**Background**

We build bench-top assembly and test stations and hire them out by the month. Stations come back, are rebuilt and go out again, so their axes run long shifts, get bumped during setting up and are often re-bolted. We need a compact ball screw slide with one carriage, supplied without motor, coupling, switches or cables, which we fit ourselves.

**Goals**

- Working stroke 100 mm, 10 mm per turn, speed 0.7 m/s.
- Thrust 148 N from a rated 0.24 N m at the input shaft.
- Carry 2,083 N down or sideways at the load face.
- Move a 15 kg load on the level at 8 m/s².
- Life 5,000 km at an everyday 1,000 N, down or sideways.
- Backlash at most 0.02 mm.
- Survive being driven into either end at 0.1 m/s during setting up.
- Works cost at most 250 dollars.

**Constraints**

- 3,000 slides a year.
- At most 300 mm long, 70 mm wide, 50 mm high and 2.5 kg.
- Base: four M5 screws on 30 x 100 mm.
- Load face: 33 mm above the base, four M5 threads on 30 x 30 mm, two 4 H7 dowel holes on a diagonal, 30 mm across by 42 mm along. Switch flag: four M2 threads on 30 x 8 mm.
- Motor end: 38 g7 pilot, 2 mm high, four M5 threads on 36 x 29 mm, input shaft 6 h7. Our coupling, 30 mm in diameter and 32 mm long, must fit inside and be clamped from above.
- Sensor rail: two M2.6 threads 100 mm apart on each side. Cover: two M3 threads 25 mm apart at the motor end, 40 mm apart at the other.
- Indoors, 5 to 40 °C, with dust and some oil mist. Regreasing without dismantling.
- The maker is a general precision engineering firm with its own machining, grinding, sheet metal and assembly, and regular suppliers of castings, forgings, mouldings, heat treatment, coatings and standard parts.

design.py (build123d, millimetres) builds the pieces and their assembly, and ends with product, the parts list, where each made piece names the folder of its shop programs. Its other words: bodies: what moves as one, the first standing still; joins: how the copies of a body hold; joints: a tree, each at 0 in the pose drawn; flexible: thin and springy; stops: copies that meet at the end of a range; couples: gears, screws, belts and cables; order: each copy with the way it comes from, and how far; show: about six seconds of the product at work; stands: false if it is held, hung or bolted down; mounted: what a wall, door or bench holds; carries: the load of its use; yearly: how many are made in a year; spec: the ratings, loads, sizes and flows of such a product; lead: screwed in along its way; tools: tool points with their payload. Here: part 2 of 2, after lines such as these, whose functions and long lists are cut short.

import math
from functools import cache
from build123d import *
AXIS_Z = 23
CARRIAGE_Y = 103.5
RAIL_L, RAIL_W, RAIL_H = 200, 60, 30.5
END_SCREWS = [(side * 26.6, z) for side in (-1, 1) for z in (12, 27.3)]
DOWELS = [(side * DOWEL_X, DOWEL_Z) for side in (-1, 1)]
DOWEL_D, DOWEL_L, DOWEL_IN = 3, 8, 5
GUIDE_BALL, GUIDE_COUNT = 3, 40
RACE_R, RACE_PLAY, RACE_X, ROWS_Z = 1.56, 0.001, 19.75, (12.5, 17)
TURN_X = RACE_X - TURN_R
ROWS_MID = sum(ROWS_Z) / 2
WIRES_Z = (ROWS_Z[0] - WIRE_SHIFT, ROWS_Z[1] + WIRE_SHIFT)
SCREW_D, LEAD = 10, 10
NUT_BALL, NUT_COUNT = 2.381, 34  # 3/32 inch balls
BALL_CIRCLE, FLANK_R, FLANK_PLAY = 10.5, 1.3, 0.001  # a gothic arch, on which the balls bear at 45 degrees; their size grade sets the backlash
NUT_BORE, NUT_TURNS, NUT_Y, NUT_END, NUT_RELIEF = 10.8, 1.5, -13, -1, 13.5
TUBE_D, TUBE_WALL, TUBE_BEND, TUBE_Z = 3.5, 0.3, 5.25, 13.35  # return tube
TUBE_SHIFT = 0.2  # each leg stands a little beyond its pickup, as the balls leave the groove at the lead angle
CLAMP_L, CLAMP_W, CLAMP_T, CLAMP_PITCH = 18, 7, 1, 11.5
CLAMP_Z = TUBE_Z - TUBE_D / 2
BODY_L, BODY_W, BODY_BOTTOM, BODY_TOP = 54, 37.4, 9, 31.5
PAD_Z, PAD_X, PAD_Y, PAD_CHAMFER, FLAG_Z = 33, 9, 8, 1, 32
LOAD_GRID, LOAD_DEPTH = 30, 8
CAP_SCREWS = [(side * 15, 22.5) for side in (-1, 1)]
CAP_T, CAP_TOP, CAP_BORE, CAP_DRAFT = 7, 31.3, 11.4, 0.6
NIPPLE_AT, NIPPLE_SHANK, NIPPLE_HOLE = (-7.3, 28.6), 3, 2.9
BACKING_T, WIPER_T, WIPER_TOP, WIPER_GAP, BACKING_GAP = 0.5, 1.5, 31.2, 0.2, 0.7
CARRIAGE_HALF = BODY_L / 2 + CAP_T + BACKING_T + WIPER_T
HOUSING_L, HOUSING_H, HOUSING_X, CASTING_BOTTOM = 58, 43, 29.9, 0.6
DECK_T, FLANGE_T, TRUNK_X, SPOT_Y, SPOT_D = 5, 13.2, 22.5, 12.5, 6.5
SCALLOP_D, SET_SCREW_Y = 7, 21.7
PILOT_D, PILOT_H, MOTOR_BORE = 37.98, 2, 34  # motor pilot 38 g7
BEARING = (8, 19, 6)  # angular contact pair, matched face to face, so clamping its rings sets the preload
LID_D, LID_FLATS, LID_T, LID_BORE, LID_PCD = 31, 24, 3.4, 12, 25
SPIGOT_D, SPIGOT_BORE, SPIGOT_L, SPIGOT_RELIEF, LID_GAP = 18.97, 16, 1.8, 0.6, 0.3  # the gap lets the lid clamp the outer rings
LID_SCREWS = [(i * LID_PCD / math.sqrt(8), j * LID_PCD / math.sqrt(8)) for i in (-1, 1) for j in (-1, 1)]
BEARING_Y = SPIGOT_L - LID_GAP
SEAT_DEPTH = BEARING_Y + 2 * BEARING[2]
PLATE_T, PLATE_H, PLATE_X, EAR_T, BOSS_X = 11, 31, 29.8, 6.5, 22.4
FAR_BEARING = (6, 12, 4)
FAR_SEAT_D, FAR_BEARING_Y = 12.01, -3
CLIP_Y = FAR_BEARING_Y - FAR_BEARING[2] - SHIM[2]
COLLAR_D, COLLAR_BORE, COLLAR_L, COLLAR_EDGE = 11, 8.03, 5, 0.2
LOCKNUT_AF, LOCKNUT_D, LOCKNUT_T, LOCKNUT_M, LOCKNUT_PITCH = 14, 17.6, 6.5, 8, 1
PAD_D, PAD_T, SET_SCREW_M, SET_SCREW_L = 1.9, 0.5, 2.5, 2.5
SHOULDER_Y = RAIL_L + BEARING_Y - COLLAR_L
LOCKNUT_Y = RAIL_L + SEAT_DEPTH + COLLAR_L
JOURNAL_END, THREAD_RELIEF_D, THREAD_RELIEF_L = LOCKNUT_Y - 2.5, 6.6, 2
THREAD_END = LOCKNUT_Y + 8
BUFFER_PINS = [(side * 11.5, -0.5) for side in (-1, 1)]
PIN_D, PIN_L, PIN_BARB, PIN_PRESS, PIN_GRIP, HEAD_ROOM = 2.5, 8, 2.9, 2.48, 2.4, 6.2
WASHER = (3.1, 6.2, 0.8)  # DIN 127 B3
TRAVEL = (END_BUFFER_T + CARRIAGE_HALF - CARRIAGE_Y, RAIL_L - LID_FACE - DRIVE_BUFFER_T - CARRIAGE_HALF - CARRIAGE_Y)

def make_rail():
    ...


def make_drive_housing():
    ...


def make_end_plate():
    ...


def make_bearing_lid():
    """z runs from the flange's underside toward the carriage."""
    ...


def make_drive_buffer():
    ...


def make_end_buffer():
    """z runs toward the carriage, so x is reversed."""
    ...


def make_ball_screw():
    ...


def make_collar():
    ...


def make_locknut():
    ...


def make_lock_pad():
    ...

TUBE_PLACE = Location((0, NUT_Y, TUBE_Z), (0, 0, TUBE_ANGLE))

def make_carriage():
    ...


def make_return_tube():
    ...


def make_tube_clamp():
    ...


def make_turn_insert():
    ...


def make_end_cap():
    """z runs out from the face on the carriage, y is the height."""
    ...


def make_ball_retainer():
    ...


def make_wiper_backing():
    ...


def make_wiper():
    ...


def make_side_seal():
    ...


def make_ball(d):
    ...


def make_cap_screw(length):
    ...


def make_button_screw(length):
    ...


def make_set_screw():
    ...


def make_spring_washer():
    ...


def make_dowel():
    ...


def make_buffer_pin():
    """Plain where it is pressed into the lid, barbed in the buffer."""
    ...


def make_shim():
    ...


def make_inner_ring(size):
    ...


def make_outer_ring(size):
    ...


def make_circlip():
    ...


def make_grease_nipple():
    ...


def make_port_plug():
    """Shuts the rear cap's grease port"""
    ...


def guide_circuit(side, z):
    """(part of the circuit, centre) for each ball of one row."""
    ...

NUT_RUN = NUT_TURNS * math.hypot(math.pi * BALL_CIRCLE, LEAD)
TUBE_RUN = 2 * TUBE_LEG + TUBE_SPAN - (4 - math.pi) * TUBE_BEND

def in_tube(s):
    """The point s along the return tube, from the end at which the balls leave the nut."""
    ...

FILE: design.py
def at_pickup(s):
    """Near either end of the tube the screw's groove still leads a ball to one side."""
    depth, way = min((s, 1), (TUBE_RUN - s, -1))
    drift = min(depth * LEAD / (math.pi * BALL_CIRCLE) - TUBE_SHIFT, TUBE_SHIFT) if depth < 3 else 0
    return Vector(0, way * drift, 0)


def in_nut(s):
    turns = NUT_TURNS * (s / NUT_RUN - 0.5)
    return Vector(-BALL_CIRCLE / 2 * math.sin(2 * math.pi * turns), NUT_Y + turns * LEAD, AXIS_Z - BALL_CIRCLE / 2 * math.cos(2 * math.pi * turns))


guide_balls = [ball for side in (-1, 1) for z in ROWS_Z for ball in guide_circuit(side, z)]
nut_stations = [(k + 0.5) * (NUT_RUN + TUBE_RUN) / NUT_COUNT for k in range(NUT_COUNT)]
nut_balls = [in_nut(s) if s < NUT_RUN else in_tube(s - NUT_RUN) + at_pickup(s - NUT_RUN) for s in nut_stations]

FORWARD, BACKWARD = Rot(-90, 0, 0), Rot(90, 0, 0)  # a piece's z toward the motor, and away from it
CARRIAGE = Pos(0, CARRIAGE_Y, 0)
SIDES = [CARRIAGE, CARRIAGE * Rot(0, 0, 180)]
CAPS = [side * Pos(0, -BODY_L / 2, 0) * BACKWARD for side in SIDES]
LID = Pos(0, RAIL_L - LID_GAP, AXIS_Z) * BACKWARD
LID_TOP = LID * Pos(0, 0, LID_T)
CLAMP = CARRIAGE * TUBE_PLACE * Pos(0, 0, CLAMP_Z - TUBE_Z) * Rot(180, 0, 90)
SCREW_TURN = 90 - 360 * (CARRIAGE_Y + NUT_Y) / LEAD  # brings the screw's groove in line with the nut's
END_SEATS = [Pos(x, -EAR_T, z) * BACKWARD for x, z in END_SCREWS] + [Pos(x, RAIL_L + SPOT_Y, z) * FORWARD for x, z in END_SCREWS]


def on_screw(y):
    return Pos(0, y, AXIS_Z) * FORWARD


if __name__ == "__main__":
    guide_ball, nut_ball = make_ball(GUIDE_BALL), make_ball(NUT_BALL)
    end_cap, turn_insert, retainer, side_seal = make_end_cap(), make_turn_insert(), make_ball_retainer(), make_side_seal()
    backing, wiper, collar = make_wiper_backing(), make_wiper(), make_collar()
    inner_ring, outer_ring = make_inner_ring(BEARING), make_outer_ring(BEARING)
    washer, dowel, pin = make_spring_washer(), make_dowel(), make_buffer_pin()
    plate_screw, housing_screw, lid_screw = make_cap_screw(14), make_cap_screw(20), make_cap_screw(10)
    wiper_screw, clamp_screw = make_button_screw(12), make_button_screw(4)
    assembly = Compound(children=[
        Location() * make_rail(),  # Rail-1
        Pos(0, RAIL_L, 0) * make_drive_housing(),  # Drive housing-1
        BACKWARD * make_end_plate(),  # End plate-1
        *[Pos(x, y, z) * FORWARD * dowel for y in (DOWEL_IN - DOWEL_L, RAIL_L - DOWEL_IN) for x, z in DOWELS],  # Dowel
        *[seat * washer for seat in END_SEATS],  # Spring washer
        *[seat * Pos(0, 0, WASHER[2]) * plate_screw for seat in END_SEATS[:4]],  # Plate screw
        *[seat * Pos(0, 0, WASHER[2]) * housing_screw for seat in END_SEATS[4:]],  # Housing screw
        LID * make_bearing_lid(),  # Bearing lid-1
        *[LID_TOP * Pos(x, y) * lid_screw for x, y in LID_SCREWS],  # Lid screw
        *[LID * Pos(x, y) * pin for x, y in BUFFER_PINS],  # Buffer pin
        LID_TOP * make_drive_buffer(),  # Drive buffer-1
        Rot(0, 0, 180) * BACKWARD * make_end_buffer(),  # End buffer-1
        *[on_screw(RAIL_L + BEARING_Y + k * BEARING[2]) * outer_ring for k in range(2)],  # Fixed bearing outer ring
        *[on_screw(RAIL_L + BEARING_Y + k * BEARING[2]) * inner_ring for k in range(2)],  # Fixed bearing inner ring
        on_screw(FAR_BEARING_Y - FAR_BEARING[2]) * make_outer_ring(FAR_BEARING),  # Far bearing outer ring-1
        on_screw(FAR_BEARING_Y - FAR_BEARING[2]) * make_inner_ring(FAR_BEARING),  # Far bearing inner ring-1
        on_screw(0) * Rot(0, 0, SCREW_TURN) * make_ball_screw(),  # Ball screw-1
        *[on_screw(y) * collar for y in (SHOULDER_Y, LOCKNUT_Y - COLLAR_L)],  # Collar
        on_screw(LOCKNUT_Y) * make_locknut(),  # Locknut-1
        Pos(0, RAIL_L + SET_SCREW_Y, AXIS_Z + LOCKNUT_M / 2) * make_lock_pad(),  # Lock pad-1
        Pos(0, RAIL_L + SET_SCREW_Y, AXIS_Z + LOCKNUT_M / 2 + PAD_T + SET_SCREW_L) * make_set_screw(),  # Set screw-1
        on_screw(CLIP_Y) * make_shim(),  # Shim-1
        Pos(0, CLIP_Y, AXIS_Z) * BACKWARD * make_circlip(),  # Circlip-1
        CARRIAGE * make_carriage(),  # Carriage-1
        CARRIAGE * TUBE_PLACE * make_return_tube(),  # Return tube-1
        CLAMP * make_tube_clamp(),  # Tube clamp-1
        *[CLAMP * Pos(side * CLAMP_PITCH / 2, 0, CLAMP_T) * clamp_screw for side in (-1, 1)],  # Clamp screw
        *[cap * end_cap for cap in CAPS],  # End cap
        *[cap * Pos(side * TURN_X, 0, 0) * turn_insert for cap in CAPS for side in (-1, 1)],  # Turn insert
        *[side * Pos(0, 0, z) * retainer for side in SIDES for z in WIRES_Z],  # Ball retainer
        *[side * side_seal for side in SIDES],  # Side seal
        *[cap * Pos(0, 0, CAP_T) * backing for cap in CAPS],  # Wiper backing
        *[cap * Pos(0, 0, CAP_T + BACKING_T) * wiper for cap in CAPS],  # Wiper
        *[cap * Pos(x, z, CAP_T + BACKING_T) * wiper_screw for cap in CAPS for x, z in CAP_SCREWS],  # Cap screw
        CAPS[0] * Pos(*NIPPLE_AT, CARRIAGE_HALF - BODY_L / 2) * make_grease_nipple(),  # Grease nipple-1
        CAPS[1] * Pos(*NIPPLE_AT, CARRIAGE_HALF - BODY_L / 2) * make_port_plug(),  # Port plug-1
        *[CARRIAGE * Pos(centre) * guide_ball for _, centre in guide_balls],  # Guide ball
        *[CARRIAGE * Pos(centre) * nut_ball for centre in nut_balls],  # Nut ball
    ])


def copies(name, first, last=None):
    return [f"{name}-{n}" for n in range(first, (last or first) + 1)]


def put(names, way, travel):
    return {"put": names, "from": list(way), "travel": travel}


def guide_names(where, side=None):
    """The balls in one part of the circuits: in a turn the deepest first, elsewhere from the front."""
    chosen = [(centre.Y * (-1 if where == "rear" else 1), n) for n, (part, centre) in enumerate(guide_balls, 1) if part == where and (side is None or side * centre.X > 0)]
    return [f"Guide ball-{n}" for _, n in sorted(chosen)]


def ball_path(n):
    """A nut ball's way out: along the tube to its nearer end, or from the nut's groove to its axis and out of the bore."""
    s, here = nut_stations[n] - NUT_RUN, nut_balls[n]
    if n in tube_order:
        end = 0 if s < TUBE_RUN / 2 else TUBE_RUN
        count = math.ceil(abs(end - s) / 1.2)
        points = [in_tube(s + (end - s) * k / count) for k in range(1, count + 1)]
        points.append(points[-1] + Vector(0, 0, 5))
    elif n in mouth_order:
        groove_end = in_nut(NUT_RUN if s < TUBE_RUN / 2 else 0)
        points = [groove_end, Vector(0, groove_end.Y, AXIS_Z), Vector(0, BODY_L, AXIS_Z)]
    else:
        points = [Vector(0, here.Y, AXIS_Z), Vector(0, BODY_L, AXIS_Z)]
    return {"put": [f"Nut ball-{n + 1}"], "path": [[round(v, 3) for v in b - a] for a, b in zip([here, *points], points)]}


def thread(male, d, pitch, start, end):
    return {"male": male, "d": d, "pitch": pitch, "from": list(start), "to": list(end)}


def made(name, material, finish, **more):
    return {name: {"folder": name.lower().replace(" ", "_"), "material": material, "finish": finish, **more}}


UP, DOWN, FRONT, REAR, LEFT, RIGHT = (0, 0, 1), (0, 0, -1), (0, -1, 0), (0, 1, 0), (-1, 0, 0), (1, 0, 0)
# The tube is filled only as far as its wall holds the balls; the ball in each scooped mouth follows through the nut, once the tube is clamped
under_mouth = [min(s - NUT_RUN, NUT_RUN + TUBE_RUN - s) for s in nut_stations]
tube_order = sorted((n for n, depth in enumerate(under_mouth) if depth > NUT_BALL), key=lambda n: -under_mouth[n])
mouth_order = [n for n, depth in enumerate(under_mouth) if 0 < depth <= NUT_BALL]
carriage_copies = ["Carriage-1", "Return tube-1", "Tube clamp-1", *copies("Clamp screw", 1, 2), *copies("End cap", 1, 2), *copies("Turn insert", 1, 4),
                   *copies("Ball retainer", 1, 4), *copies("Side seal", 1, 2), *copies("Wiper backing", 1, 2), *copies("Wiper", 1, 2), *copies("Cap screw", 1, 4),
                   "Grease nipple-1", "Port plug-1", *copies("Guide ball", 1, len(guide_balls)), *copies("Nut ball", 1, NUT_COUNT)]
FIXED_BEARING = "angular contact ball bearing 719/8 ZZ, 8 x 19 x 6, 30 degrees, greased, matched DF with light preload"
SUPPORT_BEARING = "ball bearing MR126 ZZ, 6 x 12 x 4"

# The slide is sold bare: motor, coupling, switches and their cables are the user's, so it has no drive or circuit of its own.
product = {
    "name": "Ball screw slide, size 33, 100 mm stroke, 10 mm lead",
    "yearly": 3000,
    "pieces": {
        **made("Rail", "bearing steel 100Cr6", "#707272 phosphated steel"),
        **made("Carriage", "case-hardening steel 16MnCr5", "#707272 phosphated steel"),
        **made("Ball screw", "hardened shaft steel", "polished steel", threads=[thread(True, LOCKNUT_M, LOCKNUT_PITCH, (0, 0, THREAD_END), (0, 0, JOURNAL_END + THREAD_RELIEF_L))]),
        **made("Drive housing", "aluminium A380", "#dcdddd paint"),
        **made("End plate", "aluminium A380", "#dcdddd paint"),
        **made("Bearing lid", "free-cutting steel 11SMnPb30", "blackened steel"),
        **made("Collar", "steel C45", "steel"),
        **made("Locknut", "free-cutting steel 11SMnPb30", "blackened steel", threads=[thread(False, LOCKNUT_M, LOCKNUT_PITCH, (0, 0, 0), (0, 0, LOCKNUT_T))]),
        **made("Lock pad", "brass C360", "brass"),
        **made("End cap", "acetal (POM)", "#626464 plastic"),
        **made("Turn insert", "acetal (POM)", "#626464 plastic"),
        **made("Wiper backing", "steel DC01", "blackened steel"),
        **made("Wiper", "rubber NBR", "#484a4a rubber"),
        **made("Side seal", "TPU", "#686a6a plastic"),
        **made("Ball retainer", "stainless spring steel 301", "stainless steel", flexible=True),
        **made("Return tube", "stainless steel 304", "stainless steel"),
        **made("Tube clamp", "stainless steel 304", "stainless steel"),
        **made("Drive buffer", "TPE", "#2c2d2d plastic"),
        **made("End buffer", "TPE", "#2c2d2d plastic"),
        "Guide ball": {"bought": f"BALL {GUIDE_BALL}"},
        "Nut ball": {"bought": f"BALL {NUT_BALL}"},
        "Fixed bearing outer ring": {"bought": FIXED_BEARING, "material": "bearing steel 100Cr6", "finish": "steel", "grams": 5},
        "Fixed bearing inner ring": {"bought": FIXED_BEARING, "material": "bearing steel 100Cr6", "finish": "steel", "grams": 2},
        "Far bearing outer ring": {"bought": SUPPORT_BEARING, "material": "bearing steel 100Cr6", "finish": "steel", "grams": 1.1},
        "Far bearing inner ring": {"bought": SUPPORT_BEARING, "material": "bearing steel 100Cr6", "finish": "steel", "grams": 0.6},
        "Circlip": {"bought": "circlip DIN 471 6 x 0.7", "material": "spring steel", "finish": "steel", "grams": 0.1, "flexible": True},
        "Grease nipple": {"bought": "drive-in grease nipple, 3 mm shank", "material": "brass C360", "finish": "nickel", "grams": 0.7},
        "Port plug": {"bought": "drive-in blanking plug, 3 mm", "material": "HDPE", "finish": "black plastic", "grams": 0.05},
        "Spring washer": {"bought": "spring washer DIN 127 B3", "material": "spring steel", "finish": "zinc steel", "grams": 0.1},
        "Plate screw": {"bought": "ISO4762 M3x14", "finish": "zinc steel"},
        "Housing screw": {"bought": "ISO4762 M3x20", "finish": "zinc steel"},
        "Lid screw": {"bought": "ISO4762 M3x10", "finish": "blackened steel"},
        "Cap screw": {"bought": "ISO7380 M2.5x12", "finish": "zinc steel"},
        "Clamp screw": {"bought": "ISO7380 M2.5x4"},
        "Set screw": {"bought": f"ISO4026 M{SET_SCREW_M}x{SET_SCREW_L}", "finish": "blackened steel"},
        "Dowel": {"bought": f"ISO2338 {DOWEL_D}x{DOWEL_L}"},
        "Buffer pin": {"bought": f"barbed pin {PIN_D} x {PIN_L}", "material": "steel C45", "finish": "steel", "grams": 0.3},
        "Shim": {"bought": "shim ring 6 x 8 x 0.5", "material": "spring steel", "finish": "steel", "grams": 0.1},
    },
    "bodies": {
        "frame": ["Rail-1"],
        "screw": ["Ball screw-1", *copies("Collar", 1, 2), "Locknut-1", "Lock pad-1", "Set screw-1", "Shim-1", "Circlip-1",
                  *copies("Fixed bearing inner ring", 1, 2), "Far bearing inner ring-1"],
        "carriage": carriage_copies,
    },
    # Each retainer hooks into both caps, and the lid, cap and clamp screws go in with thread locker
    "joins": [
        *[[dowel, "Rail-1", "press"] for dowel in copies("Dowel", 1, 4)],
        *[[pin, other, "press"] for pin in copies("Buffer pin", 1, 2) for other in ("Bearing lid-1", "Drive buffer-1")],
        *[[cap, "Carriage-1", "press"] for cap in copies("End cap", 1, 2)],
        ["End buffer-1", "End plate-1", "press"],
        ["Circlip-1", "Ball screw-1", "snap"],
        *[[f"Wiper-{n}", f"Wiper backing-{n}", "overmould"] for n in (1, 2)],
        *[[retainer, "End cap-1", "snap"] for retainer in copies("Ball retainer", 1, 4)],
        ["Grease nipple-1", "End cap-1", "press"],
        ["Port plug-1", "End cap-2", "press"],
    ],
    "joints": [
        {"name": "input", "type": "hinge", "on": "frame", "moves": "screw", "at": [0, RAIL_L + SEAT_DEPTH / 2, AXIS_Z], "axis": [0, 1, 0],
         "range": [-360 * TRAVEL[1] / LEAD, -360 * TRAVEL[0] / LEAD]},
        {"name": "stroke", "type": "slide", "on": "frame", "moves": "carriage", "at": [0, CARRIAGE_Y, ROWS_MID], "axis": [0, 1, 0], "range": list(TRAVEL)},
    ],
    "couples": [{"follows": "stroke", "drive": "input", "ratio": -LEAD / 360, "between": ["Nut ball-11", "Ball screw-1"]}],
    "stops": [
        {"joint": "stroke", "at": TRAVEL[0], "between": ["Wiper-1", "End buffer-1"]},
        {"joint": "stroke", "at": TRAVEL[1], "between": ["Wiper-2", "Drive buffer-1"]},
    ],
    "tools": [{"on": "Carriage-1", "at": [0, CARRIAGE_Y, PAD_Z], "payload_kg": 15}],
    # The guide's ratings by ISO 14728 are about 18,500 N static and 9,000 N dynamic; 2083 N sideways on the pads presses its worst ball to 2500 MPa
    "carries": [{"on": ["Carriage-1"], "newtons": 2083}],
    "stands": False,
    "mounted": ["Rail-1"],
    # Grease and a loading sleeve keep the balls in until the screw is in
    "order": [
        {"group": "filled tube", "steps": [{"put": ["Return tube-1"]}, *[ball_path(n) for n in tube_order]]},
        {"group": "front cap", "steps": [{"put": ["End cap-1"]}, *[put([ball], REAR, 8) for ball in guide_names("front")], put(copies("Turn insert", 1, 2), REAR, 8)]},
        {"group": "rear cap", "steps": [{"put": ["End cap-2"]}, *[put([ball], FRONT, 8) for ball in guide_names("rear")], put(copies("Turn insert", 3, 4), FRONT, 8)]},
        {"group": "front wiper", "steps": [{"put": ["Wiper backing-1"]}, put(["Wiper-1"], FRONT, 5)]},
        {"group": "rear wiper", "steps": [{"put": ["Wiper backing-2"]}, put(["Wiper-2"], REAR, 5)]},
        {"group": "runner", "steps": [
            {"put": ["Carriage-1"]},
            put(["@filled tube"], DOWN, 20),
            put(["Tube clamp-1"], DOWN, 10),
            put(copies("Clamp screw", 1, 2), DOWN, 10),
            *[ball_path(n) for n in mouth_order],
            *[ball_path(n) for n, s in enumerate(nut_stations) if s < NUT_RUN],
            put(["@front cap"], FRONT, 15),
            *[put([ball], REAR, BODY_L + 5) for ball in guide_names("return")],
            *[put([ball], (side, 0, 0), 6) for side in (-1, 1) for ball in guide_names("loaded", side)],
            put(copies("Side seal", 1, 2), REAR, 15),
            put(["@rear cap"], REAR, 15),
            *[put([retainer], RIGHT, 20) for retainer in copies("Ball retainer", 1, 2)],
            *[put([retainer], LEFT, 20) for retainer in copies("Ball retainer", 3, 4)],
            put(["@front wiper"], FRONT, 10),
            put(copies("Cap screw", 1, 2), FRONT, 15),
            put(["@rear wiper"], REAR, 10),
            put(copies("Cap screw", 3, 4), REAR, 15),
            put(["Grease nipple-1"], FRONT, 10),
            put(["Port plug-1"], REAR, 10),
            {**put(["Ball screw-1"], REAR, 160), "lead": LEAD, "at": [0, 0, AXIS_Z]}]},
        {"group": "drive end", "steps": [
            {"put": ["Drive housing-1"]},
            put(["Fixed bearing outer ring-2", "Fixed bearing inner ring-2"], FRONT, 20),
            put(["Fixed bearing outer ring-1", "Fixed bearing inner ring-1"], FRONT, 15),
            put(["Bearing lid-1"], FRONT, 10),
            put(copies("Lid screw", 1, 4), FRONT, 15),
            put(copies("Buffer pin", 1, 2), FRONT, 10),
            put(["Drive buffer-1"], FRONT, 10)]},
        {"group": "far end", "steps": [{"put": ["End plate-1"]}, put(["End buffer-1"], REAR, 10)]},
        {"put": ["Rail-1"]},
        put(copies("Dowel", 1, 2), FRONT, 10),
        put(copies("Dowel", 3, 4), REAR, 10),
        put(["@runner"], REAR, 220),
        put(["Collar-1"], REAR, 50),
        put(["@drive end"], REAR, 60),
        put(copies("Spring washer", 5, 8), REAR, 55),
        put(copies("Housing screw", 1, 4), REAR, 70),
        put(["Collar-2"], REAR, 55),
        put(["Locknut-1"], REAR, 50),
        put(["Lock pad-1"], UP, 25),
        put(["Set screw-1"], UP, 25),
        put(["Far bearing outer ring-1", "Far bearing inner ring-1"], FRONT, 15),
        put(["Shim-1"], FRONT, 10),
        put(["Circlip-1"], FRONT, 10),
        put(["@far end"], FRONT, 25),
        put(copies("Spring washer", 1, 4), FRONT, 10),
        put(copies("Plate screw", 1, 4), FRONT, 20),
    ],
    "show": [
        {"move": {"input": -360 * (TRAVEL[1] - 6) / LEAD}, "seconds": 1.4},
        {"move": {"input": -360 * (TRAVEL[0] + 6) / LEAD}, "seconds": 2.8},
        {"move": {"input": 0}, "seconds": 1.8},
    ],
    "spec": {
        "size": [RAIL_W, PLATE_T + RAIL_L + HOUSING_L + PILOT_H, HOUSING_H],
        "grams": 2010,
        "mates": [["Carriage-1", "M5"], ["Carriage-1", f"holes {LOAD_GRID}"], ["Drive housing-1", "M5"]],
        "loads": [{"on": "Carriage-1", "newtons": 2083, "way": list(RIGHT)}, {"joint": "stroke", "newtons": 148}],
        "work": [{"drive": "input", "by": "motor", "out": "stroke", "travel": TRAVEL[1] - TRAVEL[0], "newtons": 148, "rated": 240}],
    },
}
